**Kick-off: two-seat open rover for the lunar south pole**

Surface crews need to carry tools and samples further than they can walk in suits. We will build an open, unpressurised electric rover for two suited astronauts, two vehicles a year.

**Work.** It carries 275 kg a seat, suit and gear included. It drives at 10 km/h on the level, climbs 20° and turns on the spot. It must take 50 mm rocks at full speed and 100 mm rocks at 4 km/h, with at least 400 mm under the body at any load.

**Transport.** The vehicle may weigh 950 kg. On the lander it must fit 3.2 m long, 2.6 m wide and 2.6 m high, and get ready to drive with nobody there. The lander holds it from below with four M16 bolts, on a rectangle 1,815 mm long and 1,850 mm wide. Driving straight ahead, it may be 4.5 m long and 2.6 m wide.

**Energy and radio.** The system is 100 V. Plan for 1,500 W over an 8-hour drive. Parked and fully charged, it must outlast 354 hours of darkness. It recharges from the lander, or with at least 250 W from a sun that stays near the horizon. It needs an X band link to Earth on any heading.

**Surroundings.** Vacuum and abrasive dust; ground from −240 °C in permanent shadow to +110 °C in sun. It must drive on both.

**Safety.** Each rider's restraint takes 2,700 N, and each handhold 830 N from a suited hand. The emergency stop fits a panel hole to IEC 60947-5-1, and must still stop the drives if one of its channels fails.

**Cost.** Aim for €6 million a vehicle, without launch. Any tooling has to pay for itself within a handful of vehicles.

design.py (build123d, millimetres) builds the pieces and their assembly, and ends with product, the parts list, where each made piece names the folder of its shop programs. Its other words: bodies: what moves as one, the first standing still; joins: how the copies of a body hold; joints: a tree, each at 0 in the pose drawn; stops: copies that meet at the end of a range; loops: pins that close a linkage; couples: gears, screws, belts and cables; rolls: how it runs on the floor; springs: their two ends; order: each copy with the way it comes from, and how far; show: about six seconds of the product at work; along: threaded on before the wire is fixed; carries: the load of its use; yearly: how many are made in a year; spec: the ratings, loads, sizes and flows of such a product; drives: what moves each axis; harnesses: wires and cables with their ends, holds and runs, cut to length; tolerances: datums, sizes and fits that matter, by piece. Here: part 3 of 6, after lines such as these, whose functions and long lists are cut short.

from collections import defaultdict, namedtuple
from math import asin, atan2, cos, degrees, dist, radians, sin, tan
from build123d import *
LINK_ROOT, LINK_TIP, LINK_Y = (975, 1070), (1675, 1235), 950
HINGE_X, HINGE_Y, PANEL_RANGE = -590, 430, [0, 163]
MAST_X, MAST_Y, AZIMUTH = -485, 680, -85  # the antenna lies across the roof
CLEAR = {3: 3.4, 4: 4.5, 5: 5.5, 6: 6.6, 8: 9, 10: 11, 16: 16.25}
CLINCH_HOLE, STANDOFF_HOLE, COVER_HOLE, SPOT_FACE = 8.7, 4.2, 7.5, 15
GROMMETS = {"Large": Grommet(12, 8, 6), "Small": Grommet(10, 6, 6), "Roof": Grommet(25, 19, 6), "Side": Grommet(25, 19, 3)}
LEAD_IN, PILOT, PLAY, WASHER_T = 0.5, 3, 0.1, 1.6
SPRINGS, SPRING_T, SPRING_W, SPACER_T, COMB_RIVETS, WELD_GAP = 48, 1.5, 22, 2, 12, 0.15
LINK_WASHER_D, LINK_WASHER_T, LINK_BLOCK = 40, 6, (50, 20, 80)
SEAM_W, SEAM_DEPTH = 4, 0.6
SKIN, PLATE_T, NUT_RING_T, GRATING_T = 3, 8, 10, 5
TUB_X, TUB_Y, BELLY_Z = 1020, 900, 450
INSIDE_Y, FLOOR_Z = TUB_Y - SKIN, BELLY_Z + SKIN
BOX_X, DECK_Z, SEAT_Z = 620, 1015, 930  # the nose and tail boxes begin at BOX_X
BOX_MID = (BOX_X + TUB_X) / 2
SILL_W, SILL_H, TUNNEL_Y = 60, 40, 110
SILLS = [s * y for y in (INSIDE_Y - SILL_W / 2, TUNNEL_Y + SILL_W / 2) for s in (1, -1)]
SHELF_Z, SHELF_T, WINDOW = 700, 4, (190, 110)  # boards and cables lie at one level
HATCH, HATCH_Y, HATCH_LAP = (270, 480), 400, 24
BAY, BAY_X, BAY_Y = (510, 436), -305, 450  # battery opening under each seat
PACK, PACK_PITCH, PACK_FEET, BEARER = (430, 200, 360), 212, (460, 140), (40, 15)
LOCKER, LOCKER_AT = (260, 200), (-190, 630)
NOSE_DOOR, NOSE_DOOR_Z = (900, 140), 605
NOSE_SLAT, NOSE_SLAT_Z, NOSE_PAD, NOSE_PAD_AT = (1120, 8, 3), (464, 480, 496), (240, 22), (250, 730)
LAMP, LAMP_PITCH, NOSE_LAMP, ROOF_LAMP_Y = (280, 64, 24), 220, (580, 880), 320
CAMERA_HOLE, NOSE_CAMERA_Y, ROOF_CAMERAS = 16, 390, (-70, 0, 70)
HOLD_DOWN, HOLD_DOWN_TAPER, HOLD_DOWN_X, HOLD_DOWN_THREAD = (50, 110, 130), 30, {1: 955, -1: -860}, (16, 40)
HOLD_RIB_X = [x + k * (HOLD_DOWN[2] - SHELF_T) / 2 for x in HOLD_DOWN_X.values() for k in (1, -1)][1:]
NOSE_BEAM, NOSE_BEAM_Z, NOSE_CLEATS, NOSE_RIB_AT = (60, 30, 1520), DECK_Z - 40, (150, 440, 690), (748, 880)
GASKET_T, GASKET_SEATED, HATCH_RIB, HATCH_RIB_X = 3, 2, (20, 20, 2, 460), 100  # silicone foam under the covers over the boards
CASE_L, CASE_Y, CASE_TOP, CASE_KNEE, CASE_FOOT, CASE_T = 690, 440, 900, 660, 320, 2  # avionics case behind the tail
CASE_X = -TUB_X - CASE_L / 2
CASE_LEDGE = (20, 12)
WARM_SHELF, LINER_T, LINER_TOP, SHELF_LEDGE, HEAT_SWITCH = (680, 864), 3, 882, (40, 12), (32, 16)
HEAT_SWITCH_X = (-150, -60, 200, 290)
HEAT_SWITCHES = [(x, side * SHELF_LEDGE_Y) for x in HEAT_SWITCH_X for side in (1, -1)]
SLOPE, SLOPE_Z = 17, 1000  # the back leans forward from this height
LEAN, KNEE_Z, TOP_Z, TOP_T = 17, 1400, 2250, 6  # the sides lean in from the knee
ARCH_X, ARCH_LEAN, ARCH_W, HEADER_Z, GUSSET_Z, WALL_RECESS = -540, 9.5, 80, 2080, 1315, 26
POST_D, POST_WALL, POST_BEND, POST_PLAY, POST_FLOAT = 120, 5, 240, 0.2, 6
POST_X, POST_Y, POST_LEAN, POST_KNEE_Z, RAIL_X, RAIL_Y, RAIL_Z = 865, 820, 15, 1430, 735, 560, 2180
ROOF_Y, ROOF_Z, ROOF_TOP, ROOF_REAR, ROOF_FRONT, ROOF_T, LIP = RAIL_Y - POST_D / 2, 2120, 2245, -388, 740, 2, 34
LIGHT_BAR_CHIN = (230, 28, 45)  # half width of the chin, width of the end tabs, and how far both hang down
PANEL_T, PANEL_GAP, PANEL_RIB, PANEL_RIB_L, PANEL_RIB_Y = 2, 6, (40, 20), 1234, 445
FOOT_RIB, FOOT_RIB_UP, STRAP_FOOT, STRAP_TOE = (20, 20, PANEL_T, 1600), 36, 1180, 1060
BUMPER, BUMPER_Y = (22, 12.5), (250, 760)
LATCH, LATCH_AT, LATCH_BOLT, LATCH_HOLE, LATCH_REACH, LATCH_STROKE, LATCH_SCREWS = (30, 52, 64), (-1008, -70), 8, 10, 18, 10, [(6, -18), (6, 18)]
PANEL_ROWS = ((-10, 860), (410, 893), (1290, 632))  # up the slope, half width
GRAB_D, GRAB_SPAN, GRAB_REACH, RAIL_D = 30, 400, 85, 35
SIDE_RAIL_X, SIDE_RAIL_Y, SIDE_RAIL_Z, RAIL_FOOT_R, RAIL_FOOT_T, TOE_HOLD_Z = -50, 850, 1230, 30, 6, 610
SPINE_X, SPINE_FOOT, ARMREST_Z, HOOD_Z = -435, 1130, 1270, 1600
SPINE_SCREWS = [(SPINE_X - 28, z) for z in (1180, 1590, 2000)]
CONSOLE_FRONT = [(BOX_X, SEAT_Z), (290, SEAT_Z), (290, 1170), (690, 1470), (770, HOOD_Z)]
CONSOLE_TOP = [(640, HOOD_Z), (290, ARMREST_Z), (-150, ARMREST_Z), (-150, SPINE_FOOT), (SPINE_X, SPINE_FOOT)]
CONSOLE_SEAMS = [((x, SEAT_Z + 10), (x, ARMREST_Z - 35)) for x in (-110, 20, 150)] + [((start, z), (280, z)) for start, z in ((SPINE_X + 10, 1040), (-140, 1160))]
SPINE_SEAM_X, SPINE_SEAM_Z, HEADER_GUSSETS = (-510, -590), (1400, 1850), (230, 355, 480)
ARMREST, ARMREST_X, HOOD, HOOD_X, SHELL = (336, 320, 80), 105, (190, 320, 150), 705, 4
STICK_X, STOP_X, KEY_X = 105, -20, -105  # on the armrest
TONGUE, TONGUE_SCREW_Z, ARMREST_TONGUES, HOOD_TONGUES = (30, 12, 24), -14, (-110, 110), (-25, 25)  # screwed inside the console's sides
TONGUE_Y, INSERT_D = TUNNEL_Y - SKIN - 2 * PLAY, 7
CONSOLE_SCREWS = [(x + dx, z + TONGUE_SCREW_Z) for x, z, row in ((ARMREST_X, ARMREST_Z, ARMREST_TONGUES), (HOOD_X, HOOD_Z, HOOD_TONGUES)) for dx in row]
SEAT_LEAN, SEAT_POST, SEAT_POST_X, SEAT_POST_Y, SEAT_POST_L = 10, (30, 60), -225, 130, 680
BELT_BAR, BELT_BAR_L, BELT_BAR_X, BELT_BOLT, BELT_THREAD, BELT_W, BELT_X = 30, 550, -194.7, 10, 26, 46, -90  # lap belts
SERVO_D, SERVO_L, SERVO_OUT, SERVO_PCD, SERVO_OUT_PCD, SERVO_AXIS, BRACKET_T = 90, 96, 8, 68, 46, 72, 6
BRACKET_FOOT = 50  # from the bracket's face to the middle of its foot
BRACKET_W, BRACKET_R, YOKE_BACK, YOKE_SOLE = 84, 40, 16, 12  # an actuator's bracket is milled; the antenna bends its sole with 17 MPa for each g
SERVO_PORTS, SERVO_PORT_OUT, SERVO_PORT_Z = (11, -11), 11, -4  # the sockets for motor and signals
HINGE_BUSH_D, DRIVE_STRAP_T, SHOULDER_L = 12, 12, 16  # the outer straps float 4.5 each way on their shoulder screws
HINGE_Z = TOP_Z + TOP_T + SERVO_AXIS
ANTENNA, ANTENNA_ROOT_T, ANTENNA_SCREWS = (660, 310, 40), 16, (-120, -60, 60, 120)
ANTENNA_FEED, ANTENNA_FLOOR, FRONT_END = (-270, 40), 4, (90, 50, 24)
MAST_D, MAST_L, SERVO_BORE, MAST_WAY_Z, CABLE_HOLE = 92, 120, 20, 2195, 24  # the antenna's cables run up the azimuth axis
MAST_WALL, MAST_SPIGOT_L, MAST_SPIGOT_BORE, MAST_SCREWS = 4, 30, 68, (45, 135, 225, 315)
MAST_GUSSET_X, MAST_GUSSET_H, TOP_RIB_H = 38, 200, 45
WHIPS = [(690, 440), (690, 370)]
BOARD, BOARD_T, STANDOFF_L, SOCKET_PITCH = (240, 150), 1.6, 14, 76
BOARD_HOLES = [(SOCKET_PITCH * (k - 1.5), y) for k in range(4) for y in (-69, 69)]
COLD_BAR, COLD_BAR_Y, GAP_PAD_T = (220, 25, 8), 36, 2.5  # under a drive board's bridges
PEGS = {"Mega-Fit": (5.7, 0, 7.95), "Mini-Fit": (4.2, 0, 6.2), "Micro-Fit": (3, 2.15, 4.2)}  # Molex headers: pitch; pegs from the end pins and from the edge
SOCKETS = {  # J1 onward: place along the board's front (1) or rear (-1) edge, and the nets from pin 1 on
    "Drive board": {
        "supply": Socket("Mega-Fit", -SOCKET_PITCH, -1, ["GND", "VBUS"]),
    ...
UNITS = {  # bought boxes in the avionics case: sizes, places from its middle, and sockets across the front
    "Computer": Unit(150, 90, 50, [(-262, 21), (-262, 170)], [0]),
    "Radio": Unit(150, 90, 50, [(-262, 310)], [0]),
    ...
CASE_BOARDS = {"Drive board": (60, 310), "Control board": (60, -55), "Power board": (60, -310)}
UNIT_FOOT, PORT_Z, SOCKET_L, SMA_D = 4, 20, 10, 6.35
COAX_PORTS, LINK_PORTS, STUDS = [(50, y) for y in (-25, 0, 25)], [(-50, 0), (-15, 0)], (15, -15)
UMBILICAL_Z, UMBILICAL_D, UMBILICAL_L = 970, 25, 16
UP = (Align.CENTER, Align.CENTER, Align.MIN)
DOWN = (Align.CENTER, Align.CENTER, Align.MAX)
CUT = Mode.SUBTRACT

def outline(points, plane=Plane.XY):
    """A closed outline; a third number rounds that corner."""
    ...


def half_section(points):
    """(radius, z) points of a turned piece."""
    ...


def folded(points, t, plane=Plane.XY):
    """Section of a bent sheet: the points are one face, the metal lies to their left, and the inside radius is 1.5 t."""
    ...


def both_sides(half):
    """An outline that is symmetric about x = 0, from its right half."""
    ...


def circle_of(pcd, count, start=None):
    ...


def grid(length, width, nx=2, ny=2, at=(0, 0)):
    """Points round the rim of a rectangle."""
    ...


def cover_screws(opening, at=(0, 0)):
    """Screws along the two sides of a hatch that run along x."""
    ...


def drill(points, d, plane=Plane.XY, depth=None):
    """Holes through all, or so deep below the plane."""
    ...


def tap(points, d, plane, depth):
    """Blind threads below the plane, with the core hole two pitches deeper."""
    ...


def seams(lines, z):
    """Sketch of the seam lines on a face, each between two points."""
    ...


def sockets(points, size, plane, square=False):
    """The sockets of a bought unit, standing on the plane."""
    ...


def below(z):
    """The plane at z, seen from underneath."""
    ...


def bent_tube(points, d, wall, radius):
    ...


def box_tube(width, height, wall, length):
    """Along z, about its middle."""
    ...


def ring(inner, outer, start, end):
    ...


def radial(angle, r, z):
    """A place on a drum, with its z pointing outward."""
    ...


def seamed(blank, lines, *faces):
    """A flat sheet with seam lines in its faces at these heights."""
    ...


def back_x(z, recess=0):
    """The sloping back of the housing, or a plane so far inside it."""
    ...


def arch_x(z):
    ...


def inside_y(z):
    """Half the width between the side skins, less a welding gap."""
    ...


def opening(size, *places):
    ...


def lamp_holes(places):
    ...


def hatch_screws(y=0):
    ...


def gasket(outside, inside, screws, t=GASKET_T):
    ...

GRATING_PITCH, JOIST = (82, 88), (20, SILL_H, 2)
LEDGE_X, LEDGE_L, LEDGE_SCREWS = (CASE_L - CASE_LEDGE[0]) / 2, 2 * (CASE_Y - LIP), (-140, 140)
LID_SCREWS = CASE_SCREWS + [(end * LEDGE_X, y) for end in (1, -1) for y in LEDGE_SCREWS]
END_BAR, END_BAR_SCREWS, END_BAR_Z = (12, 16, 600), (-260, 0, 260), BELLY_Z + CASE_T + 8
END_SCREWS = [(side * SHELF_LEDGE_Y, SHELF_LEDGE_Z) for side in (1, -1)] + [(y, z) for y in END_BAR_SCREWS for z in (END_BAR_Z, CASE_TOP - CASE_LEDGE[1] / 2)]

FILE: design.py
def make_case_end_gasket():
    rim = lambda inset, foot: outline(both_sides([(CASE_FOOT - inset / 2, BELLY_Z + foot), (CASE_Y - inset, CASE_KNEE), (CASE_Y - inset, CASE_TOP - foot)]))
    with BuildPart() as foam:  # drawn free; the end squeezes it by a third
        extrude(rim(-2, 0), GASKET_T)
        extrude(rim(30, 20), GASKET_T, mode=CUT)
        drill(END_SCREWS, COVER_HOLE)
    return foam.part


def make_case_end_bar():
    with BuildPart() as bar:  # takes the end's lower screws
        Box(END_BAR[0], END_BAR[2], END_BAR[1])
        drill([(y, 0) for y in END_BAR_SCREWS], 6, Plane.YZ)
    return bar.part


def make_shelf_ledge():
    with BuildPart() as ledge:  # carries four heat switches, and leads their heat into the case's wall
        Box(CASE_L, *SHELF_LEDGE)
        drill([(x, 0) for x in HEAT_SWITCH_X], 6)
        tap([(0, 0)], 6, Plane((-CASE_L / 2, 0, 0), z_dir=(-1, 0, 0)), 12)
    return ledge.part


def make_heat_switch():
    d, height = HEAT_SWITCH
    with BuildPart() as switch:
        Cylinder(d / 2, height, align=UP)
        Box(d, d - 2, height, align=UP, mode=Mode.INTERSECT)
        Cylinder(3, 10, align=DOWN)
        drill([(0, 0)], 6, Plane.XY.offset(height), 9)
    return switch.part


def make_case_blanket():
    floor = SHELF_Z - SHELF_T - LINER_T
    with BuildPart() as liner:
        for t, mode in ((0, Mode.ADD), (LINER_T, CUT)):
            with Locations((0, 0, LINER_TOP)):
                Box(CASE_L - 1 - 2 * t, 2 * (CASE_Y - SKIN - t) - 1, LINER_TOP - floor - t, align=DOWN, mode=mode)
        with Locations((CASE_L / 2, 0, SHELF_Z)):  # for the cables
            Box(4 * LINER_T, WINDOW[0], 40, align=UP, mode=CUT)
        drill(HEAT_SWITCHES, HEAT_SWITCH[0] + 0.5, Plane.XY.offset(floor + LINER_T), LINER_T)
    return liner.part


def make_case_top_blanket():
    with BuildPart() as blanket:  # tucked in under the case's lips
        Box(CASE_L - 1, 2 * (CASE_Y - SKIN) - 1, LINER_T, align=UP)
    return blanket.part


def make_case_lid():
    with BuildPart() as lid:
        Box(CASE_L - 4, 2 * CASE_Y - 4, CASE_T, align=UP)
        drill(LID_SCREWS, COVER_HOLE)
    return lid.part


def make_case_ledge():
    with BuildPart() as ledge:  # carries the gasket across each end of the case
        Box(CASE_LEDGE[0], LEDGE_L, CASE_LEDGE[1])
        drill([(0, y) for y in LEDGE_SCREWS], 6)
        drill([(y, 0) for y in END_BAR_SCREWS], 6, Plane.YZ)
    return ledge.part


def make_case_gasket():
    return gasket((CASE_L, 2 * CASE_Y - 16), (CASE_L - 2 * CASE_LEDGE[0], LEDGE_L), LID_SCREWS)


def unit_screws(unit, at=(0, 0)):
    return [(at[0] + end * (unit.length / 2 - 24), at[1] + end * (unit.width / 2 + 6)) for end in (1, -1)]


def make_case_shelf():
    with BuildPart() as shelf:
        Box(*WARM_SHELF, SHELF_T, align=UP)
        drill(HEAT_SWITCHES, COVER_HOLE)
        drill([(at[0] + y, at[1] + x) for at in CASE_BOARDS.values() for x, y in BOARD_HOLES], STANDOFF_HOLE)
        drill([p for unit in UNITS.values() for at in unit.places for p in unit_screws(unit, at)], 4)
    return shelf.part


def make_unit(name):
    unit = UNITS[name]
    with BuildPart() as box:
        Box(unit.length, unit.width, unit.height, align=UP)
        fillet(box.edges().filter_by(Axis.Z), 5)
        Box(unit.length, unit.width + 22, UNIT_FOOT, align=UP)
        drill(unit_screws(unit), CLEAR[4])
        front, top = Plane.YZ.offset(unit.length / 2), Plane.XY.offset(unit.height)
        sockets([(y, PORT_Z) for y in unit.ports], 12, front, square=name not in ("Computer", "Radio"))
        if name in ("Computer", "Radio"):
            sockets(COAX_PORTS, SMA_D, top)
            sockets(LINK_PORTS[:2 if name == "Computer" else 1], 12, top)
        if name == "Contactor":
            sockets([(0, y) for y in STUDS], 5, top)
    return box.part


def bare_board(name):
    with BuildPart() as board:
        Box(*BOARD, BOARD_T, align=UP)
        drill(BOARD_HOLES, 3.2)
        for family, x, edge, nets in (socket for socket in SOCKETS[name].values() if socket.family in PEGS):
            pitch, inset, back = PEGS[family]
            drill({(x + side * (pitch * (len(nets) - 2) / 4 - inset), edge * (BOARD[1] / 2 - back)) for side in (1, -1)}, 3)
    return board.part


def make_drive_board():
    return bare_board("Drive board")


def make_power_board():
    return bare_board("Power board")


def make_control_board():
    return bare_board("Control board")


def hoop_path(span, reach):
    return [(-span / 2, 0, 0), (-span / 2, 0, reach), (span / 2, 0, reach), (span / 2, 0, 0)]


Tube = namedtuple("Tube", "points d wall radius")
PULL = Tube(hoop_path(220, 60), 22, 3, 44)
GRAB = Tube(hoop_path(GRAB_SPAN, GRAB_REACH), GRAB_D, 3, 60)


def make_pull_handle():
    return bent_tube(*PULL)


def make_grab_handle():
    return bent_tube(*GRAB)

# ================================================================ roll frame, roof and rear housing
def post(side):
    """From inside the nose deck over the knee to the roof, and back through the arch; drawn about its foot on the deck."""
    lean, inward = tan(radians(POST_LEAN)), side * (RAIL_Y - POST_Y)
    knee, top = POST_KNEE_Z - DECK_Z, RAIL_Z - DECK_Z
    return Tube([(-22 * lean, 0, -22), (knee * lean, 0, knee), (RAIL_X - POST_X, inward, top), (arch_x(RAIL_Z) - 25 - POST_X, inward, top)], POST_D, POST_WALL, POST_BEND)


def make_left_post():
    return bent_tube(*post(1))


def make_right_post():
    return bent_tube(*post(-1))


def make_post_cap():
    with BuildPart() as cap:  # the post's foot opens into the nose box
        Cylinder(POST_D / 2 - 2, SKIN, align=UP)
    return cap.part


def side_rail():
    reach, lean = (SIDE_RAIL_X - arch_x(SIDE_RAIL_Z)) * cos(radians(ARCH_LEAN)) - RAIL_FOOT_T, radians(ARCH_LEAN)
    rise = SIDE_RAIL_Z - SEAT_Z
    return Tube([(0, 0, RAIL_FOOT_T), (0, 0, rise), (-reach * cos(lean), 0, rise + reach * sin(lean))], RAIL_D, 5, 75)


def make_side_rail():
    return bent_tube(*side_rail())


def make_rail_foot():
    return ring(4, RAIL_FOOT_R, 0, RAIL_FOOT_T)  # spreads a hand's pull over the skin


def make_arch():
    """Drawn on its front face, up from the knee."""
    lean = radians(ARCH_LEAN)
    up = lambda z: (z - KNEE_Z) / cos(lean)
    top, leg = TOP_Z - SKIN * sin(lean), inside_y(KNEE_Z)
    with BuildPart() as arch:
        with BuildSketch():
            add(outline(both_sides([(inside_y(HEADER_Z) - ARCH_W, up(HEADER_Z), 120), (leg - ARCH_W, 0, 200), (leg - ARCH_W, up(DECK_Z + 5)), (leg, up(DECK_Z + 5)),
                                    (leg, 0), (inside_y(TOP_Z), up(top))])))
            with Locations(*[(side * RAIL_Y, up(RAIL_Z)) for side in (1, -1)]):
                SlotOverall(POST_D / cos(lean) + 1.6, POST_D + POST_PLAY, rotation=90, mode=CUT)
            opening((140, 70), (0, up(ROOF_Z + 30)))
        extrude(amount=-SKIN)
    return arch.part


def make_radiator_wall():
    """Drawn on its rear face, up from the tail deck; the corners clear the link bolts."""
    slope = radians(SLOPE)
    up = lambda z: (z - DECK_Z) / cos(slope)
    foot, leg = ROOF_T * tan(slope), inside_y(KNEE_Z)
    with BuildPart() as wall:
        extrude(outline(both_sides([(leg - 70, foot), (leg - 70, 100, 10), (leg, 100), (leg, up(KNEE_Z)), (inside_y(TOP_Z), up(TOP_Z))])), -ROOF_T)
    return wall.part


# Hinge brackets: y of the face that carries the actuator or the pin, and the side to which the foot points.
HINGE_BRACKETS = [(-SERVO_L - SERVO_OUT - DRIVE_STRAP_T / 2, 1), *((side * (HINGE_Y + SHOULDER_L / 2 + BRACKET_T + 0.5), side) for side in (1, -1))]
PANEL_HOLE, AZIMUTH_HOLE, SOLAR_HOLE, SOLAR_NOTCH_Y = (-490, -246), (-525, 510), (-530, -550), -570


def make_top_plate():
    rear, front, y = back_x(TOP_Z), arch_x(TOP_Z) + 6, inside_y(TOP_Z) + 9
    with BuildPart() as plate:
        extrude(outline([(rear, -y, 6), (front, -y, 6), (front, y, 6), (MAST_X + 55, y, 20), (MAST_X + 55, MAST_Y + 47, 50), (MAST_X - 55, MAST_Y + 47, 50),
                         (MAST_X - 55, y, 20), (rear, y, 6)]), TOP_T)
        drill([(MAST_X, MAST_Y)], MAST_SPIGOT_BORE)
        drill([(HINGE_X + a, at + side * BRACKET_FOOT + b) for at, side in HINGE_BRACKETS for a, b in circle_of(SERVO_OUT_PCD, 4)], 6)
        drill([(rear + 4, SOLAR_NOTCH_Y)], CABLE_HOLE)
        drill([PANEL_HOLE, AZIMUTH_HOLE], GROMMETS["Roof"].hole)
        drill([SOLAR_HOLE], GROMMETS["Small"].hole)
    return plate.part


def make_top_rib():
    low, recess = TOP_Z - TOP_RIB_H, WALL_RECESS + ROOF_T + WELD_GAP
    front = lambda z: arch_x(z) - (SKIN + WELD_GAP) / cos(radians(ARCH_LEAN))
    with BuildPart() as rib:  # under the panel actuator's bracket, from the rear wall to the arch
        extrude(outline([(back_x(low, recess), low), (front(low), low), (front(TOP_Z), TOP_Z), (back_x(TOP_Z, recess), TOP_Z)]), TOP_T / 2, both=True)
    return rib.part


def make_mast_gusset():
    skin = lambda z: TUB_Y - (z - KNEE_Z - 2.5 * SKIN * tan(radians(LEAN / 2))) * tan(radians(LEAN)) + PLAY
    low, edge = TOP_Z - MAST_GUSSET_H, MAST_Y + 30
    with BuildPart() as gusset:
        extrude(outline([(skin(TOP_Z), TOP_Z), (skin(low), low), (edge, low, 6), (edge, TOP_Z)]), TOP_T / 2, both=True)
    return gusset.part


def make_lifting_lug():
    with BuildPart() as lug:
        extrude(outline([(-50, 0), (50, 0), (22, 62, 22), (-22, 62, 22)]), PLATE_T / 2, both=True)
        drill([(0, 34)], 24)
    return lug.part


ROOF_L, ROOF_X = ROOF_FRONT - ROOF_REAR, (ROOF_FRONT + ROOF_REAR) / 2
ROOF_SCREWS = grid(ROOF_L - 160, 2 * ROOF_Y - 40, 4, 2)
ROOF_MID = (ROOF_Z + ROOF_TOP) / 2


def make_roof_pan():
    with BuildPart() as pan:
        extrude(folded([(LIP - ROOF_Y, ROOF_TOP), (-ROOF_Y, ROOF_TOP), (-ROOF_Y, ROOF_Z), (ROOF_Y, ROOF_Z), (ROOF_Y, ROOF_TOP), (ROOF_Y - LIP, ROOF_TOP)], ROOF_T, Plane.YZ),
                ROOF_L / 2, both=True)
        drill(ROOF_SCREWS, CLINCH_HOLE, Plane.XY.offset(ROOF_TOP), ROOF_T)
    return pan.part


def make_roof_gusset():
    with BuildPart() as gusset:  # runs from the spine forward under the roof
        extrude(outline([(SPINE_X, HEADER_Z - 36), (ROOF_REAR, HEADER_Z - 36, 20), (180, ROOF_Z - 8, 6), (180, ROOF_Z), (ROOF_REAR, ROOF_Z),
                         (SPINE_X + 20, HEADER_Z - 2, 6), (SPINE_X, HEADER_Z - 2)]), SKIN)
    return gusset.part


def make_header_gusset():
    with BuildPart() as gusset:
        extrude(outline([(arch_x(HEADER_Z), HEADER_Z), (ROOF_REAR + 90, ROOF_Z - 6, 4), (ROOF_REAR + 90, ROOF_Z), (arch_x(ROOF_Z), ROOF_Z)]), SKIN)
    return gusset.part


def make_roof_lid():
    with BuildPart() as lid:
        Box(ROOF_L - 2, 2 * ROOF_Y - 8, ROOF_T, align=UP)
        drill(ROOF_SCREWS, COVER_HOLE)
        drill([(x - ROOF_X, y) for x, y in WHIPS], CAMERA_HOLE + 0.4)
    return lid.part


def make_light_bar():
    (chin, tab, drop), top = LIGHT_BAR_CHIN, (ROOF_TOP - ROOF_Z) / 2 + 8
    low = -top - drop
    with BuildPart() as bar:
        with BuildSketch():
            add(outline(both_sides([(chin, low, 16), (chin, -top, 6), (ROOF_Y - tab, -top, 6), (ROOF_Y - tab, low, 6), (ROOF_Y, low, 10), (ROOF_Y, top, 10)])))
        extrude(amount=SKIN)
        lamp_holes([(side * ROOF_LAMP_Y, 0) for side in (1, -1)])
        drill([(y, 0) for y in ROOF_CAMERAS], CAMERA_HOLE + 0.4)
    return bar.part


def make_lamp():
    with BuildPart() as lamp:
        with BuildSketch():
            RectangleRounded(*LAMP[:2], 24)
        extrude(amount=LAMP[2])
        chamfer(lamp.edges().group_by(Axis.Z)[-1], 5)
        drill([(side * LAMP_PITCH / 2, 0) for side in (1, -1)], 6, below(0), 12)
        sockets([(0, 0)], 8, below(0))
    return lamp.part


def make_camera():
    with BuildPart() as camera:  # M16 x 1 neck
        revolve(half_section([(0, -14), (8, -14), (8, 0), (18, 0), (18, 20), (15, 26), (12, 26), (9, 22), (0, 22)]))
        sockets([(0, 0)], SMA_D, below(-14))
    return camera.part


def make_umbilical_socket():
    r = UMBILICAL_D / 2
    with BuildPart() as socket:  # M25 x 1.5 neck; drawn with its dust cap on
        revolve(half_section([(0, -UMBILICAL_L), (r, -UMBILICAL_L), (r, 0), (17, 0), (17, 4), (14, 4), (14, 24, 3), (0, 24)]))
    return socket.part


def make_whip_aerial():
    with BuildPart() as aerial:  # M16 x 1 neck
        revolve(half_section([(0, -14), (8, -14), (8, 0), (15, 0), (15, 20), (8, 28), (8, 130, 6), (0, 130)]))
        sockets([(0, 0)], SMA_D, below(-14))
    return aerial.part


# ================================================================ console and seats
def console_side_blank():
    with BuildPart() as side:  # it reaches down to the belly as the tunnel's wall
        extrude(outline([(SKIN / 2, FLOOR_Z), (BOX_X, FLOOR_Z), *CONSOLE_FRONT, *CONSOLE_TOP, (SPINE_X, SEAT_Z), (SKIN / 2, SEAT_Z)]), SKIN)
        drill(CONSOLE_SCREWS, COVER_HOLE)
    return side.part


def make_console_side():
    return seamed(console_side_blank(), CONSOLE_SEAMS, 0, SKIN)


def make_console_front():
    with BuildPart() as front:
        extrude(folded(CONSOLE_FRONT[:-1] + [(766, HOOD_Z - 6)], SKIN, Plane.XZ), TUNNEL_Y - SKIN, both=True)
    return front.part


def make_console_top():
    with BuildPart() as top:
        extrude(folded(CONSOLE_TOP, SKIN, Plane.XZ), TUNNEL_Y - SKIN, both=True)
        with BuildSketch(Plane.XY.offset(ARMREST_Z)), Locations((ARMREST_X, 0)):
            RectangleRounded(ARMREST[0] - 50, 160, 20)
            with Locations(*[(x, side * TONGUE_Y) for x in ARMREST_TONGUES for side in (1, -1)]):
                Rectangle(TONGUE[0] + 2, 2 * TONGUE[1] + 2)
        extrude(amount=-SKIN, mode=CUT)
    return top.part


def spine_side_blank():
    recess = WALL_RECESS + ROOF_T
    with BuildPart() as side:
        extrude(outline([(SPINE_X, SEAT_Z), (SPINE_X, HEADER_Z), (back_x(HEADER_Z, recess), HEADER_Z), (back_x(DECK_Z, recess), DECK_Z), (-BOX_X, DECK_Z), (-BOX_X, SEAT_Z)]), SKIN)
        drill(SPINE_SCREWS, CLINCH_HOLE)
    return side.part


SPINE_SEAMS = [((x, SEAT_Z + 10), (x, HEADER_Z - 10)) for x in SPINE_SEAM_X] + [((round(back_x(z)) + 45, z), (SPINE_X - 10, z)) for z in SPINE_SEAM_Z]


def make_spine_side():
    return seamed(spine_side_blank(), SPINE_SEAMS, 0, SKIN)


def make_spine_front():
    with BuildPart() as front:  # comes off for the cables behind it
        y, face = TUNNEL_Y + SKIN, SPINE_X + 8
        extrude(folded([(SPINE_X - 45, -y), (face, -y), (face, y), (SPINE_X - 45, y)], SKIN, Plane.XY.offset(SPINE_FOOT)), HEADER_Z - SPINE_FOOT - 40)
        drill(SPINE_SCREWS, COVER_HOLE, Plane.XZ)
    return front.part


def flared_shell(foot, top, height, knee, tongues):
    """A hollow printed body that flares from its foot to the knee, with a rim inside the open foot and four tongues below it."""
    with BuildPart() as shell:
        for inset, mode in ((0, Mode.ADD), (SHELL, CUT)):
            for z, (length, width) in ((inset, foot), (knee + inset, top), (height - inset, top)):
                with BuildSketch(Plane.XY.offset(z)):
                    RectangleRounded(length - 2 * inset, width - 2 * inset, 20 - inset)
            loft(ruled=True, mode=mode)
        with BuildSketch():
            RectangleRounded(foot[0] - 40, foot[1] - 40, 10)
        extrude(amount=SHELL, mode=CUT)
        with Locations(*[(x, side * (TONGUE_Y - TONGUE[1] / 2)) for x in tongues for side in (1, -1)]):
            Box(*TONGUE, align=DOWN)
        drill([(x, TONGUE_SCREW_Z) for x in tongues], INSERT_D, Plane.XZ)
    return shell.part


STICK_SCREWS, DISPLAY_SCREWS, DISPLAY_Z = grid(56, 56), [(-60, 0), (60, 0)], 100


def make_armrest():
    length, width, height = ARMREST
    with BuildPart() as armrest:
        add(flared_shell((length, 2 * TUNNEL_Y), (length, width), height, 60, ARMREST_TONGUES))
        top = Plane.XY.offset(height)
        drill([(STICK_X, 0)], 52, top, SHELL)
        drill([(STICK_X + x, y) for x, y in STICK_SCREWS], CLEAR[6], top, SHELL)
        drill([(STOP_X, 0), (KEY_X, 0)], 22.5, top, SHELL)  # IEC 60947-5-1 panel holes, the key switch's with its notch
        with Locations((KEY_X, 11, height)):
            Box(3.4, 4.2, SHELL, align=DOWN, mode=CUT)
    return armrest.part


def make_display_hood():
    length, width, height = HOOD
    with BuildPart() as hood:
        add(flared_shell((130, 2 * TUNNEL_Y), (length, width), height, 50, HOOD_TONGUES))
        rear = Plane((-length / 2, 0, DISPLAY_Z), (0, -1, 0), (-1, 0, 0))
        drill([(0, 0)], 30, rear, SHELL)
        drill(DISPLAY_SCREWS, CLEAR[6], rear, SHELL)
        with Locations((length / 2 - SHELL, 0, height - SHELL)):  # a beam behind the hand hold and a web over each tongue take a suited hand's 830 N
            Box(16, width - 40, 60, align=(Align.MAX, Align.CENTER, Align.MAX))
            with GridLocations(0, PULL.points[-1][0] * 2, 1, 2):
                Box(length - 2 * SHELL, 8, 60, align=(Align.MAX, Align.CENTER, Align.MAX))
        for x in HOOD_TONGUES:
            for side in (1, -1):
                web = [(TONGUE_Y - TONGUE[1], SHELL), (TUNNEL_Y, SHELL), (TUNNEL_Y + 16, 20), (TUNNEL_Y + 16, height - SHELL), (TONGUE_Y - TONGUE[1], height - SHELL)]
                extrude(outline([(side * y, z) for y, z in web], Plane.YZ.offset(x)), SHELL, both=True)
        with Locations(*[Plane.YZ.offset(length / 2).location * Pos(p[0], height - 30) for p in PULL.points[::3]]):
            Cylinder(18, 18, align=UP)  # sockets of the hand hold
            Cylinder(PULL.d / 2 + PLAY, 18, align=UP, mode=CUT)
    return hood.part


def make_display():
    with BuildPart() as display:
        Box(270, 86, 14, align=UP)
        fillet(display.edges().filter_by(Axis.Z), 8)
        with Locations((0, 0, 14)):
            Box(210, 72, 1, align=DOWN, mode=CUT)
        drill(DISPLAY_SCREWS, 6, below(0), 9)
        sockets([(0, 0)], 8, below(0))
    return display.part


def make_hand_controller():
    with BuildPart() as base:
        Box(76, 76, 14, align=UP)
        fillet(base.edges().filter_by(Axis.Z), 8)
        Cylinder(25, 30, align=DOWN)
        revolve(half_section([(8, 14), (30, 14), (24, 30), (12, 44), (8, 44)]))
        drill(STICK_SCREWS, 6, below(0), 11)
        sockets([(0, 0)], 8, below(-30))
    return base.part


def make_t_handle():
    with BuildPart() as handle:
        with Locations((0, 0, 125)):
            Cylinder(20, 130, rotation=(90, 0, 0))
        fillet(handle.edges().filter_by(GeomType.CIRCLE), 10)
        with Locations((0, 0, 14)):
            Cylinder(8, 100, align=UP)
        with BuildSketch(Plane.YZ), Locations((0, 125)):  # enabling trigger, under the fingers
            SlotOverall(90, 14)
        extrude(amount=24)
    return handle.part


def make_stop_button():
    with BuildPart() as button:  # M22 x 1.5 neck
        revolve(half_section([(0, -44), (10, -44), (10, -16), (11, -16), (11, 0), (18, 0), (18, 12), (12, 12), (12, 24), (30, 24), (30, 40, 10), (0, 40)]))
        sockets([(0, 0)], 12, below(-44))
    return button.part


def make_key_switch():
    with BuildPart() as switch:  # M22 x 1.5 neck
        revolve(half_section([(0, -45), (10, -45), (10, -16), (11, -16), (11, 0), (15, 0), (15, 7.5), (13.5, 9), (0, 9)]))
        with Locations((0, 11.5, 0)):
            Box(3, 2.4, 3, align=DOWN)  # lug against turning
        extrude(outline(both_sides([(4, 9), (4, 22), (12, 22, 4), (12, 42, 7)]), Plane.XZ), 1, both=True)
        sockets([(0, 0)], 8, below(-45))
    return switch.part


def round_wings(piece):
    """Rounds the four outer corners of a bent sheet, where a suit could catch."""
    across = [edge for edge in piece.edges() if abs(edge.length - SKIN) < 0.01]
    fillet(sorted(across, key=lambda edge: abs(edge.center().Y))[-4:], 30)


def make_seat_rail():
    return box_tube(*SEAT_POST[::-1], SKIN, BAY[0] - 10)  # under the base, in line with the posts


def make_seat_pan():
    with BuildPart() as pan:
        extrude(folded([(-260, 80), (-170, 0), (170, 0), (260, 80)], SKIN, Plane.YZ), 190, both=True)
        round_wings(pan)
    return pan.part


def make_seat_post():
    """Its foot is mitred so that it leans back."""
    with BuildPart() as upright:
        with Locations((0, 0, SEAT_POST_L / 2 - 10)):
            add(box_tube(*SEAT_POST, SKIN, SEAT_POST_L + 20))
        split(bisect_by=Plane(Rot(0, SEAT_LEAN, 0)))
    return upright.part


def make_seat_back():
    with BuildPart() as back:  # cradles the suit's life-support pack
        extrude(folded([(170, 280), (0, 250), (0, -250), (170, -280)], SKIN), 130, both=True)
        round_wings(back)
    return back.part


def make_belt_bar():
    with BuildPart() as bar:  # welded across both posts; the belt's ends are bolted to it
        Box(BELT_BAR, BELT_BAR, BELT_BAR_L)
        for end in (Plane.XY.offset(BELT_BAR_L / 2), below(-BELT_BAR_L / 2)):
            tap([(0, 0)], BELT_BOLT, end, BELT_THREAD)
    return bar.part


BELT_ANCHOR = (BELT_BAR_X, SKIN + BELT_BAR / 2)


def make_lap_belt():
    """About the seat's base. It lies buckled on the empty pan, with its two retractors wound in."""
    y, reel = BELT_BAR_L / 2, (BELT_X, 50)
    with BuildPart() as belt:
        extrude(folded([(-y - 14, reel[1]), (-y - 14, 90), (-260, 90), (-168, 8), (168, 8), (260, 90), (y + 14, 90), (y + 14, reel[1])], 1.5, Plane.YZ.offset(BELT_X)), BELT_W / 2, both=True)
        with BuildSketch(Plane.XY.offset(2 * SKIN + PLAY)), Locations((BELT_X, 0)):
            RectangleRounded(BELT_W + 18, 90, 12)  # lift-lever buckle
        extrude(amount=18)
        for side in (1, -1):
            with BuildSketch(Plane.XZ.offset(side * y)):
                SlotCenterPoint((Vector(BELT_ANCHOR) + Vector(reel)) / 2, reel, 28)
            extrude(amount=side * SKIN)
            with BuildSketch(Plane.XZ.offset(side * y)), Locations(reel):
                RectangleRounded(BELT_W + 14, 56, 8)
            extrude(amount=side * 36)
        drill([BELT_ANCHOR], CLEAR[BELT_BOLT], Plane.XZ)
    return belt.part


# ================================================================ rear panel and antenna
def make_rear_panel():
    with BuildPart() as panel:
        extrude(outline(both_sides([(half, up, 60) for up, half in PANEL_ROWS])), PANEL_T)
        with Locations((0, STRAP_FOOT - 0.5)):
            Box(DRIVE_STRAP_T + 2 * WELD_GAP, 200, PANEL_T, align=(Align.CENTER, Align.MIN, Align.MIN), mode=CUT)
    return panel.part


def make_panel_pad():
    return ring(4, 14, 0, BRACKET_T)


def make_panel_rib():
    return box_tube(*PANEL_RIB, PANEL_T, PANEL_RIB_L)


def make_foot_rib():
    with BuildPart() as rib:
        add(box_tube(*FOOT_RIB))
        drill([(0, LATCH_AT[1])], LATCH_HOLE, Plane.XZ.offset(FOOT_RIB[1] / 2), 2 * PANEL_T)
    return rib.part


def make_panel_bumper():
    with BuildPart() as bumper:  # drawn free; the latched panel squeezes it by 0.5
        revolve(half_section([(0, 0), (BUMPER[0] / 2, 0), (BUMPER[0] / 2 - 2, BUMPER[1], 2), (0, BUMPER[1])]))
    return bumper.part


def make_panel_latch():
    """About the bolt, below the face that it is screwed up by."""
    length, width, height = LATCH
    with BuildPart() as latch:
        with Locations((LATCH_SCREWS[0][0] + 1, 0)):
            Box(length, width, height, align=DOWN)
        chamfer(latch.edges().filter_by(Axis.Y).group_by(Axis.Z)[-1].sort_by(Axis.X)[0], 3)
        drill([(0, 0)], LATCH_BOLT + PLAY, depth=30)
        drill([(0, 0)], LATCH_BOLT + 4 + PLAY, Plane.XY.offset(-30), 12 + LATCH_STROKE)
        drill(LATCH_SCREWS, 6, depth=12)
        sockets([(LATCH_SCREWS[0][0], 0)], 8, below(-height))
    return latch.part


def make_latch_bolt():
    r = LATCH_BOLT / 2
    with BuildPart() as bolt:
        revolve(half_section([(0, LATCH_REACH), (0, -42), (r + 2, -42), (r + 2, -30), (r, -30), (r, LATCH_REACH - 3), (r - 1.5, LATCH_REACH)]))
    return bolt.part


def make_solar_module(size):
    with BuildPart() as module:  # its soft silicone bed isn't drawn
        Box(*size, 2, align=UP)
        with Locations((0, size[1] / 2 - 30, 2)):
            Box(40, 30, 10, align=UP)  # junction box
    return module.part


STRAP_FACE = PANEL_GAP + PANEL_T + (HINGE_X - back_x(HINGE_Z)) * cos(radians(SLOPE))
HINGE_UP = (HINGE_X + TUB_X) * sin(radians(SLOPE)) + (HINGE_Z - SLOPE_Z) * cos(radians(SLOPE))


def hinge_strap(height=28, blade=()):
    """About the hinge: x out of the panel's face, y up its slope."""
    face, foot = STRAP_FACE, STRAP_FOOT - HINGE_UP
    return outline([(-34, -34, 30), (face, -34, 10), *(blade or [(face, foot)]), (face + 10, foot), (face + height, -110, 40), (face + height, 34, 44), (-34, 34, 30)])


def make_drive_strap():
    edge, toe, back = PANEL_ROWS[-1][0] - HINGE_UP, STRAP_TOE - HINGE_UP, STRAP_FACE - PANEL_T
    blade = [(STRAP_FACE, edge, 6), (back - PANEL_RIB[1], edge, 6), (back - PANEL_RIB[1], toe), (back, toe), (back, STRAP_FOOT - HINGE_UP)]
    with BuildPart() as strap:
        extrude(hinge_strap(36, blade), DRIVE_STRAP_T / 2, both=True)
        drill(circle_of(SERVO_OUT_PCD, 4), CLEAR[6])
    return strap.part


def make_hinge_strap():
    with BuildPart() as strap:
        extrude(hinge_strap(), BRACKET_T / 2, both=True)
        drill([(0, 0)], HINGE_BUSH_D)
    return strap.part


def angle_bracket(section):
    """The upright's inner face is x = 0; the foot lies on z = 0, toward +x."""
    with BuildPart() as bracket:
        extrude(section, BRACKET_W / 2, both=True)
        fillet(bracket.edges().filter_by(Axis.X).group_by(Axis.Z)[-1], BRACKET_R)
        drill([(BRACKET_FOOT + x, y) for x, y in circle_of(SERVO_OUT_PCD, 4)], CLEAR[6])
        drill([(BRACKET_FOOT, 0)], CABLE_HOLE)
    return bracket.part


BRACKET_TOE, BRACKET_TOP = BRACKET_FOOT + 32, SERVO_AXIS + BRACKET_W / 2


def yoke_section():
    return outline([(-YOKE_BACK, BRACKET_TOP), (-YOKE_BACK, 0), (BRACKET_TOE, 0), (BRACKET_TOE, YOKE_SOLE), (0, YOKE_SOLE, 11), (0, BRACKET_TOP)], Plane.XZ)


def make_actuator_bracket():
    with BuildPart() as bracket:
        add(angle_bracket(yoke_section()))
        drill([(y, SERVO_AXIS + z) for y, z in circle_of(SERVO_PCD, 4, 0)], CLEAR[6], Plane.YZ)
    return bracket.part


def hinge_bracket_blank():
    return angle_bracket(folded([(-BRACKET_T, BRACKET_TOP), (-BRACKET_T, 0), (BRACKET_TOE, 0)], BRACKET_T, Plane.XZ))


def make_hinge_bracket():
    with BuildPart() as bracket:
        add(hinge_bracket_blank())
        drill([(0, SERVO_AXIS)], 8, Plane.YZ)
    return bracket.part


def make_shoulder_screw(length):
    with BuildPart() as screw:  # ISO 7379 10, M8; the shoulder seats on z = 0
        revolve(half_section([(0, -11), (4, -11), (4, 0), (4.98, 0), (4.98, length), (8, length), (8, length + 7), (0, length + 7)]))
        with BuildSketch(Plane.XY.offset(length + 7)):
            RegularPolygon(2.5, 6, major_radius=False)
        extrude(amount=-4, mode=CUT)
    return screw.part


def make_actuator(d):
    r = d / 2
    with BuildPart() as case:
        revolve(half_section([(0, 0), (40, 0), (r - 3, 10), (r - 3, 56), (r, 58), (r, SERVO_L - 2), (r - 2, SERVO_L), (32.3, SERVO_L), (32.3, SERVO_L - 14), (0, SERVO_L - 14)]))
        with BuildSketch(Plane.XY.offset(SERVO_PORT_Z + SOCKET_L)), Locations((r + 5, 0)):
            RectangleRounded(32, 44, 6)
        extrude(amount=16)
        sockets([(r + SERVO_PORT_OUT, y) for y in SERVO_PORTS], 12 if d > SERVO_D else 8, below(SERVO_PORT_Z + SOCKET_L))
        drill(circle_of(SERVO_PCD, 4, 0), 6, below(0), 12)
        drill([(0, 0)], SERVO_BORE)
    return case.part


def make_actuator_output():
    with BuildPart() as output:
        with Locations((0, 0, SERVO_L + SERVO_OUT)):
            Cylinder(32, SERVO_OUT + 13.7, align=DOWN)
        drill(circle_of(SERVO_OUT_PCD, 4), 6, Plane.XY.offset(SERVO_L + SERVO_OUT), 12)
        drill([(0, 0)], SERVO_BORE)
    return output.part


def antenna_mast_profile():
    r = MAST_D / 2
    return [(CABLE_HOLE / 2, MAST_L), (CABLE_HOLE / 2, MAST_L - BRACKET_T), (r - MAST_WALL, MAST_L - BRACKET_T), (r - MAST_WALL, 0), (r, 0), (r, MAST_L - 2), (r - 2, MAST_L)]


def mast_screw_holes(d):
    for angle in MAST_SCREWS:
        drill([(0, 0)], d, Plane(radial(angle, MAST_D / 2, MAST_SPIGOT_L / 2)), 16)


def make_antenna_mast():
    with BuildPart() as mast:
        revolve(half_section(antenna_mast_profile()))
        drill(circle_of(SERVO_PCD, 4, 0), CLEAR[6])
        mast_screw_holes(CLEAR[6])
    return mast.part


def mast_spigot_profile():
    r = (MAST_D - PLAY) / 2 - MAST_WALL
    return [(MAST_SPIGOT_BORE / 2, MAST_SPIGOT_L), (MAST_SPIGOT_BORE / 2, MAST_WALL), (CABLE_HOLE, MAST_WALL), (CABLE_HOLE, 0), (r, 0), (r, MAST_SPIGOT_L - 1), (r - 1, MAST_SPIGOT_L)]


def make_mast_spigot():
    with BuildPart() as spigot:  # the mast gets its actuator on the bench, and then goes over this
        revolve(half_section(mast_spigot_profile()))
        mast_screw_holes(6)
    return spigot.part


def make_antenna_root():
    with BuildPart() as root:
        extrude(outline([(-150, -20, 8), (0, -48, 100), (150, -20, 8), (150, 20, 8), (0, 48, 100), (-150, 20, 8)]), ANTENNA_ROOT_T)
        drill(circle_of(SERVO_OUT_PCD, 4), CLEAR[6])
        drill(circle_of(SERVO_OUT_PCD, 4), 12, Plane.XY.offset(ANTENNA_ROOT_T), ANTENNA_ROOT_T - BRACKET_T)
        drill([(x, 0) for x in ANTENNA_SCREWS], CLEAR[6])
    return root.part


def make_antenna_tray():
    """The array is bonded on z = 0; eight ribs run out from the middle of the back."""
    length, height, depth = ANTENNA
    with BuildPart() as tray:
        with BuildSketch():
            RectangleRounded(length, height, 8)
        extrude(amount=depth)
        x, y, rib = length / 2 - 22, height / 2 - 6, 2.5
        for i, j in grid(2, 2):
            for pocket in ([(12, rib), (x, rib), (x, y - 3)], [(rib, 4), (x - 6, y), (rib, y)]):
                extrude(outline([(i * a, j * b, 11) for a, b in pocket], Plane.XY.offset(ANTENNA_FLOOR)), depth, mode=CUT)
        tap([(y, 0) for y in ANTENNA_SCREWS], 6, Plane((-length / 2, 0, depth / 2), (0, 1, 0), (-1, 0, 0)), 12)
        drill([ANTENNA_FEED], 12)
    return tray.part


def make_antenna_array():
    with BuildPart() as array:
        Box(ANTENNA[0] - 16, ANTENNA[1] - 12, 6, align=DOWN)
        sockets([ANTENNA_FEED], SMA_D, Plane.XY)
        extrude(seams([[(-ANTENNA[0] / 4, side * ANTENNA[1] / 2) for side in (1, -1)]], -6), SEAM_DEPTH, mode=CUT)
    return array.part


def make_front_end():
    with BuildPart() as box:  # plugs onto the array's feed, so that only 70 MHz and its supply run down the mast
        with Locations((20, 0)):
            Box(*FRONT_END, align=UP)
        fillet(box.edges().filter_by(Axis.Z), 5)
        drill([(0, 0)], SMA_D + PLAY, below(0), SOCKET_L - ANTENNA_FLOOR)
        sockets([(0, 0)], SMA_D, Plane.XY.offset(FRONT_END[2]))
    return box.part


# ================================================================ where each copy goes, in the order of assembly
PLACES, BODIES, JOINS, ORDER = defaultdict(list), defaultdict(list, chassis=[]), [], []
JOINTS, LOOPS, COUPLES, DRIVES, WHEELS, COILS, STOPS = [], [], [], [], [], [], []
X, Y, Z = Vector(1, 0, 0), Vector(0, 1, 0), Vector(0, 0, 1)


def frame(origin, z=Z, x=X):
    return Plane(origin, x, z).location


def across(x, y=0, z=0):
    return frame((x, y, z), X, Y)


def along(y):
    return frame((0, y, 0), -Y)


def numbers(vector):
    return [round(v, 4) + 0.0 for v in vector]


def spot(place, x=0, y=0, z=0):
    return (place * Pos(x, y, z)).position


def way(place, x=0, y=0, z=1):
    return spot(place, x, y, z) - place.position


def copy(piece, place, body="chassis"):
    PLACES[piece].append(place)
    BODIES[body].append(f"{piece}-{len(PLACES[piece])}")
    return BODIES[body][-1]


def place_of(name):
    piece, _, number = name.rpartition("-")
    return PLACES[piece][int(number) - 1]


def step(steps, names, move=None):
    """move: from its place outward, one vector or a list of them."""
    entry = {"put": names}
    if isinstance(move, list):
        entry["path"] = [numbers(m) for m in move]
    elif move is not None:
        entry.update({"from": numbers(move.normalized()), "travel": round(move.length)})
    steps.append(entry)


def join(name, **joins):
    for how, others in joins.items():
        JOINS.extend([name, other, how] for other in ([others] if isinstance(others, str) else others))


def put(steps, piece, place, move=None, body="chassis", **joins):
    name = copy(piece, place, body)
    step(steps, [name], move)
    join(name, **joins)
    return name


def put_group(steps, name, inner, move):
    steps.append({"group": name, "steps": inner})
    step(steps, ["@" + name], move)


def put_all(steps, piece, place, points, travel, body="chassis", **joins):
    """Like pieces at points of one face, each coming along the face's normal."""
    names = [copy(piece, place * Pos(*p), body) for p in points]
    step(steps, names, travel if isinstance(travel, list) else way(place) * travel)
    for name in names:
        join(name, **joins)
    return names


def screw(steps, d, length, place, points, body="chassis", path=None):
    return put_all(steps, f"Cap screw M{d}x{length}, thread lock", place, points, path or length + 2, body)


def screw_from_below(steps, d, length, place, points, body="chassis"):
    return screw(steps, d, length, place * FLIP, [(x, -y) for x, y in points], body)


def button_screws(steps, place, points, body="chassis", path=14):
    return put_all(steps, "Cover screw M6x12, lock patch", place, points, path, body)


def screws_through_plastic(steps, place, points, path=14):
    put_all(steps, "Wide washer", place, points, path)
    put_all(steps, "Cover screw M6x12, lock patch", place * Pos(0, 0, WASHER_T), points, path)


def hinge(name, on, moves, at, axis, **more):
    JOINTS.append({"name": name, "type": "hinge", "on": on, "moves": moves, "at": numbers(at), "axis": numbers(axis), **more})

FLIP = Rot(180, 0, 0)


def sheet_with_nuts(piece, place, move, back, points, **joins):
    """Clinch nuts are pressed into the back of a sheet before it is welded in; the points lie on the plane back, which faces outward."""
    steps = []
    name = put(steps, piece, place, **joins)
    put_all(steps, "Clinch nut", back * FLIP, [(x, -y) for x, y in points], 10, press=name)
    put_group(ORDER, name.lower() + " with nuts", steps, move)
    return name


COLD_BARS = []


def shelf_with_standoffs(piece, place, move, boards, cooled=None, blanket=None, **joins):
    steps = []
    name = put(steps, piece, place, **joins)
    for board in boards:
        put_all(steps, "Standoff", board * Pos(0, 0, -STANDOFF_L), BOARD_HOLES, -20, press=name)
    for board in cooled or boards:
        COLD_BARS.append(put(steps, "Cold bar", board * Pos(0, COLD_BAR_Y, SHELF_T - STANDOFF_L + COLD_BAR[2] / 2), 30 * Z, weld=name))
    if blanket:
        put(steps, "Case blanket", blanket, -220 * Z, glue=name)
    put_group(ORDER, name.lower() + " with standoffs", steps, move)
    return name


# ---------------------------------------------------------------- tub, TIG welded in a jig
CORNERS = {"front left": (1, 1), "front right": (1, -1), "rear left": (-1, 1), "rear right": (-1, -1)}
BOARD_Z = SHELF_Z - SHELF_T + STANDOFF_L
CORNER_BOARDS = {name: frame((end * BOX_MID, side * HATCH_Y, BOARD_Z), Z, end * Y) for name, (end, side) in CORNERS.items()}
CASE_BOARD_PLACES = {name: frame((CASE_X + x, y, BOARD_Z), Z, Y if y > 0 else -Y) for name, (x, y) in CASE_BOARDS.items()}

belly = put(ORDER, "Belly", Pos(0, 0, BELLY_Z))
sills = [put(ORDER, "Sill", across(0, y, FLOOR_Z + SILL_H / 2), 50 * Z, weld=belly) for y in SILLS]
for x, y in grid(PACK_FEET[0], 2 * BAY_Y, at=(BAY_X, 0)):
    put(ORDER, "Battery bearer", Pos(x, y, FLOOR_Z + BEARER[1] / 2), 50 * Z, weld=belly)
hold_ribs = {(x, side): put(ORDER, "Hold down rib", frame((x, side * INSIDE_Y, 0), -side * X, -side * Y), 60 * Z, weld=[belly, sills[side < 0]]) for x in HOLD_RIB_X for side in (1, -1)}
seat_wall = put(ORDER, "Seat wall", across(-SKIN / 2), 60 * Z, weld=belly)
box_walls = {end: put(ORDER, "Box wall", across(end * (BOX_X + SKIN / 2) - SKIN / 2), 60 * Z, weld=belly) for end in (1, -1)}
nose = sheet_with_nuts("Nose plate", across(TUB_X - SKIN), 40 * X, across(TUB_X - SKIN), cover_screws(NOSE_DOOR, (0, NOSE_DOOR_Z)), weld=belly)
tail = put(ORDER, "Tail plate", across(-TUB_X), -40 * X, weld=belly)
end_plates = {1: nose, -1: tail}
trays = {end: put(ORDER, "Cable tray", Pos(end * (BOX_X + SKIN / 2) / 2, 0, SHELF_Z - SHELF_T), 350 * Z, weld=[seat_wall, box_walls[end]]) for end in (1, -1)}
shelves = {end: shelf_with_standoffs("Shelf", Pos(end * BOX_MID, 0, SHELF_Z - SHELF_T), 350 * Z, [CORNER_BOARDS[c] for c in CORNERS if CORNERS[c][0] == end],
                                     weld=[box_walls[end], end_plates[end]]) for end in (1, -1)}
walls = [belly, seat_wall, nose, tail, *box_walls.values()]
sides = {-1: put(ORDER, "Right side", along(-INSIDE_Y), -50 * Y, weld=walls),
         1: sheet_with_nuts("Left side", along(INSIDE_Y), 50 * Y, along(INSIDE_Y) * FLIP, cover_screws(LOCKER, (LOCKER_AT[0], -LOCKER_AT[1])), weld=walls)}
for (x, side), rib in hold_ribs.items():
    join(rib, weld=[shelves[1 if x > 0 else -1], sides[side]])
for end, side in CORNERS.values():
    plate = put(ORDER, "Corner plate", frame((0, side * (TUB_Y + PLATE_T * (end == side)), 0), -end * Y, end * X), 30 * side * Y, weld=sides[side])
    put(ORDER, "Link clevis", frame((end * LINK_ROOT[0], side * (TUB_Y + PLATE_T), LINK_ROOT[1]), side * Y, -side * X), 30 * side * Y, weld=plate)
    put(ORDER, "Hold down", frame((HOLD_DOWN_X[end], side * (TUB_Y + HOLD_DOWN[0] / 2), BELLY_Z + HOLD_DOWN[1] / 2), side * X, side * Y), 30 * side * Y, weld=sides[side])
seat_deck = sheet_with_nuts("Seat deck", Pos(-BOX_X / 2, 0, SEAT_Z - SKIN), [200 * Z, 1700 * X], Pos(0, 0, SEAT_Z - SKIN),
                            [p for side in (1, -1) for p in cover_screws(BAY, (BAY_X, side * BAY_Y))], weld=[seat_wall, box_walls[-1], *sides.values()])
decks = {end: sheet_with_nuts(piece, Pos(end * BOX_MID, 0, DECK_Z - SKIN), [100 * Z, 500 * end * X], Pos(end * BOX_MID, 0, DECK_Z - SKIN),
                              [p for side in (1, -1) for p in hatch_screws(side * HATCH_Y)], weld=[box_walls[end], end_plates[end], *sides.values()])
         for end, piece in ((1, "Nose deck"), (-1, "Tail deck"))}
nose_beam = put(ORDER, "Nose beam", frame((TUB_X + NOSE_BEAM[1] / 2, 0, NOSE_BEAM_Z), Y, Z), 40 * X, weld=nose)
put_all(ORDER, "Nose cleat", across(TUB_X + NOSE_BEAM[1]), [(side * y, NOSE_BEAM_Z) for side in (1, -1) for y in NOSE_CLEATS], 20, weld=nose_beam)
put_all(ORDER, "Nose rib", across(TUB_X), both_sides([NOSE_RIB_AT]), 40, weld=nose)
put_all(ORDER, "Nose pad", across(TUB_X), both_sides([NOSE_PAD_AT]), 40, weld=nose)
put_all(ORDER, "Nose slat", across(TUB_X + NOSE_SLAT[2] / 2), [(0, z) for z in NOSE_SLAT_Z], 40, weld=nose)
for side, pair in ((1, sills[0::2]), (-1, sills[1::2])):
    joists = [put(ORDER, "Floor joist", frame((BOX_X / 2 + 1 + k * GRATING_PITCH[0], side * (INSIDE_Y + TUNNEL_Y) / 2, FLOOR_Z + SILL_H / 2), Y), 60 * Z, weld=belly) for k in (2.5, -2.5)]
    put(ORDER, "Grating", Pos(BOX_X / 2 + 1, side * (INSIDE_Y + TUNNEL_Y + 40) / 2, FLOOR_Z + SILL_H), [20 * Z, 800 * side * Y], weld=pair + joists)
    for piece in ("Nose shield", "Nose corner"):
        put(ORDER, piece, frame((TUB_X + SKIN * (side < 0), side * 760, 650), side * X, side * Y), 30 * X, weld=nose)
    put(ORDER, "Tube cap", frame(spot(place_of(nose_beam), z=side * NOSE_BEAM[2] / 2), side * Y), 40 * X, weld=nose_beam)


# ---------------------------------------------------------------- console, roll frame, rear housing and avionics case
def rail_on_feet(piece, tube, place, wall):
    feet = put_all(ORDER, "Rail foot", place, tube.points[::3], 20, weld=wall)
    put(ORDER, piece, place * Pos(0, 0, RAIL_FOOT_T), way(place) * 40, weld=feet)


console = [put(ORDER, "Console side", along(side * (TUNNEL_Y - SKIN / 2) + SKIN / 2), 700 * Z, weld=[box_walls[1], seat_wall, seat_deck]) for side in (1, -1)]
put(ORDER, "Console front", Pos(), 700 * Z, weld=console)
put(ORDER, "Console top", Pos(), 500 * Z, weld=console)
posts = []
for side, piece, wall in ((1, "Left post", console[0]), (-1, "Right post", console[1])):
    foot = Vector(POST_X, side * POST_Y, DECK_Z)
    knee, top = (foot + Vector(p) for p in post(side).points[1:3])
    collar = put(ORDER, "Post collar", Pos(foot + X * SKIN / 2 * tan(radians(POST_LEAN))), 20 * Z, weld=decks[1])
    posts.append(put(ORDER, piece, Pos(foot), (knee - foot).normalized() * 80, weld=collar))
    rise = (top - knee).normalized()
    inward = (rise * rise.X - X).normalized()
    put(ORDER, "Grab handle", frame(knee + rise * 370 + inward * POST_D / 2, inward, rise), inward * 40, weld=posts[-1])
    put(ORDER, "Lifting lug", frame((440, side * RAIL_Y, RAIL_Z + POST_D / 2), -Y), 40 * Z, weld=posts[-1])
    rail_on_feet("Console rail", GRAB, frame((490, side * TUNNEL_Y, 1390), side * Y, Vector(6, 0, 5)), wall)
    rail_on_feet("Toe hold", PULL, frame((BOX_X, side * BAY_Y, TOE_HOLD_Z), -X, Y), box_walls[1])
arch = put(ORDER, "Arch", across(ARCH_X, 0, KNEE_Z) * Rot(ARCH_LEAN, 0, 0), -700 * X, weld=[*sides.values(), *posts])
for side in (1, -1):
    put(ORDER, "Post cap", frame(Vector(POST_X, side * POST_Y, DECK_Z) + post(side).points[-1], -X, Y), -300 * X, weld=posts[side < 0])
    place = Pos(SIDE_RAIL_X, side * SIDE_RAIL_Y, SEAT_Z)
    upper = place * Pos(side_rail().points[-1]) * Rot(0, 90 + ARCH_LEAN, 0) * Pos(0, 0, -RAIL_FOOT_T)
    feet = [put(ORDER, "Rail foot", foot, [way(foot) * 300, 600 * side * Y], weld=on) for foot, on in ((place, seat_deck), (upper, arch))]
    put(ORDER, "Side rail", place, 100 * X, weld=feet)
for end, side in CORNERS.values():
    put(ORDER, "Link block", Pos(end * LINK_ROOT[0], side * (INSIDE_Y - LINK_BLOCK[1] / 2), DECK_Z), 200 * end * X, weld=[decks[end], sides[side]])
roof = sheet_with_nuts("Roof pan", Pos(ROOF_X, 0, 0), 200 * Z, Pos(ROOF_X, 0, ROOF_TOP - ROOF_T), ROOF_SCREWS, weld=posts)
light_bar = put(ORDER, "Light bar", across(ROOF_FRONT, 0, ROOF_MID), 40 * X, weld=roof)
spine = [sheet_with_nuts("Spine side", along(side * (TUNNEL_Y - SKIN / 2) + SKIN / 2), 1400 * Z, frame((0, side * (TUNNEL_Y - SKIN), 0), side * Y),
                         [(x, -side * z) for x, z in SPINE_SCREWS], weld=[seat_deck, decks[-1]]) for side in (1, -1)]
for side, wall in zip((1, -1), spine):
    put(ORDER, "Roof gusset", place_of(wall), 30 * (X - Z), weld=[wall, roof])
    for y in HEADER_GUSSETS:
        put(ORDER, "Header gusset", along(side * y + SKIN / 2), 30 * (X - Z), weld=[arch, roof])
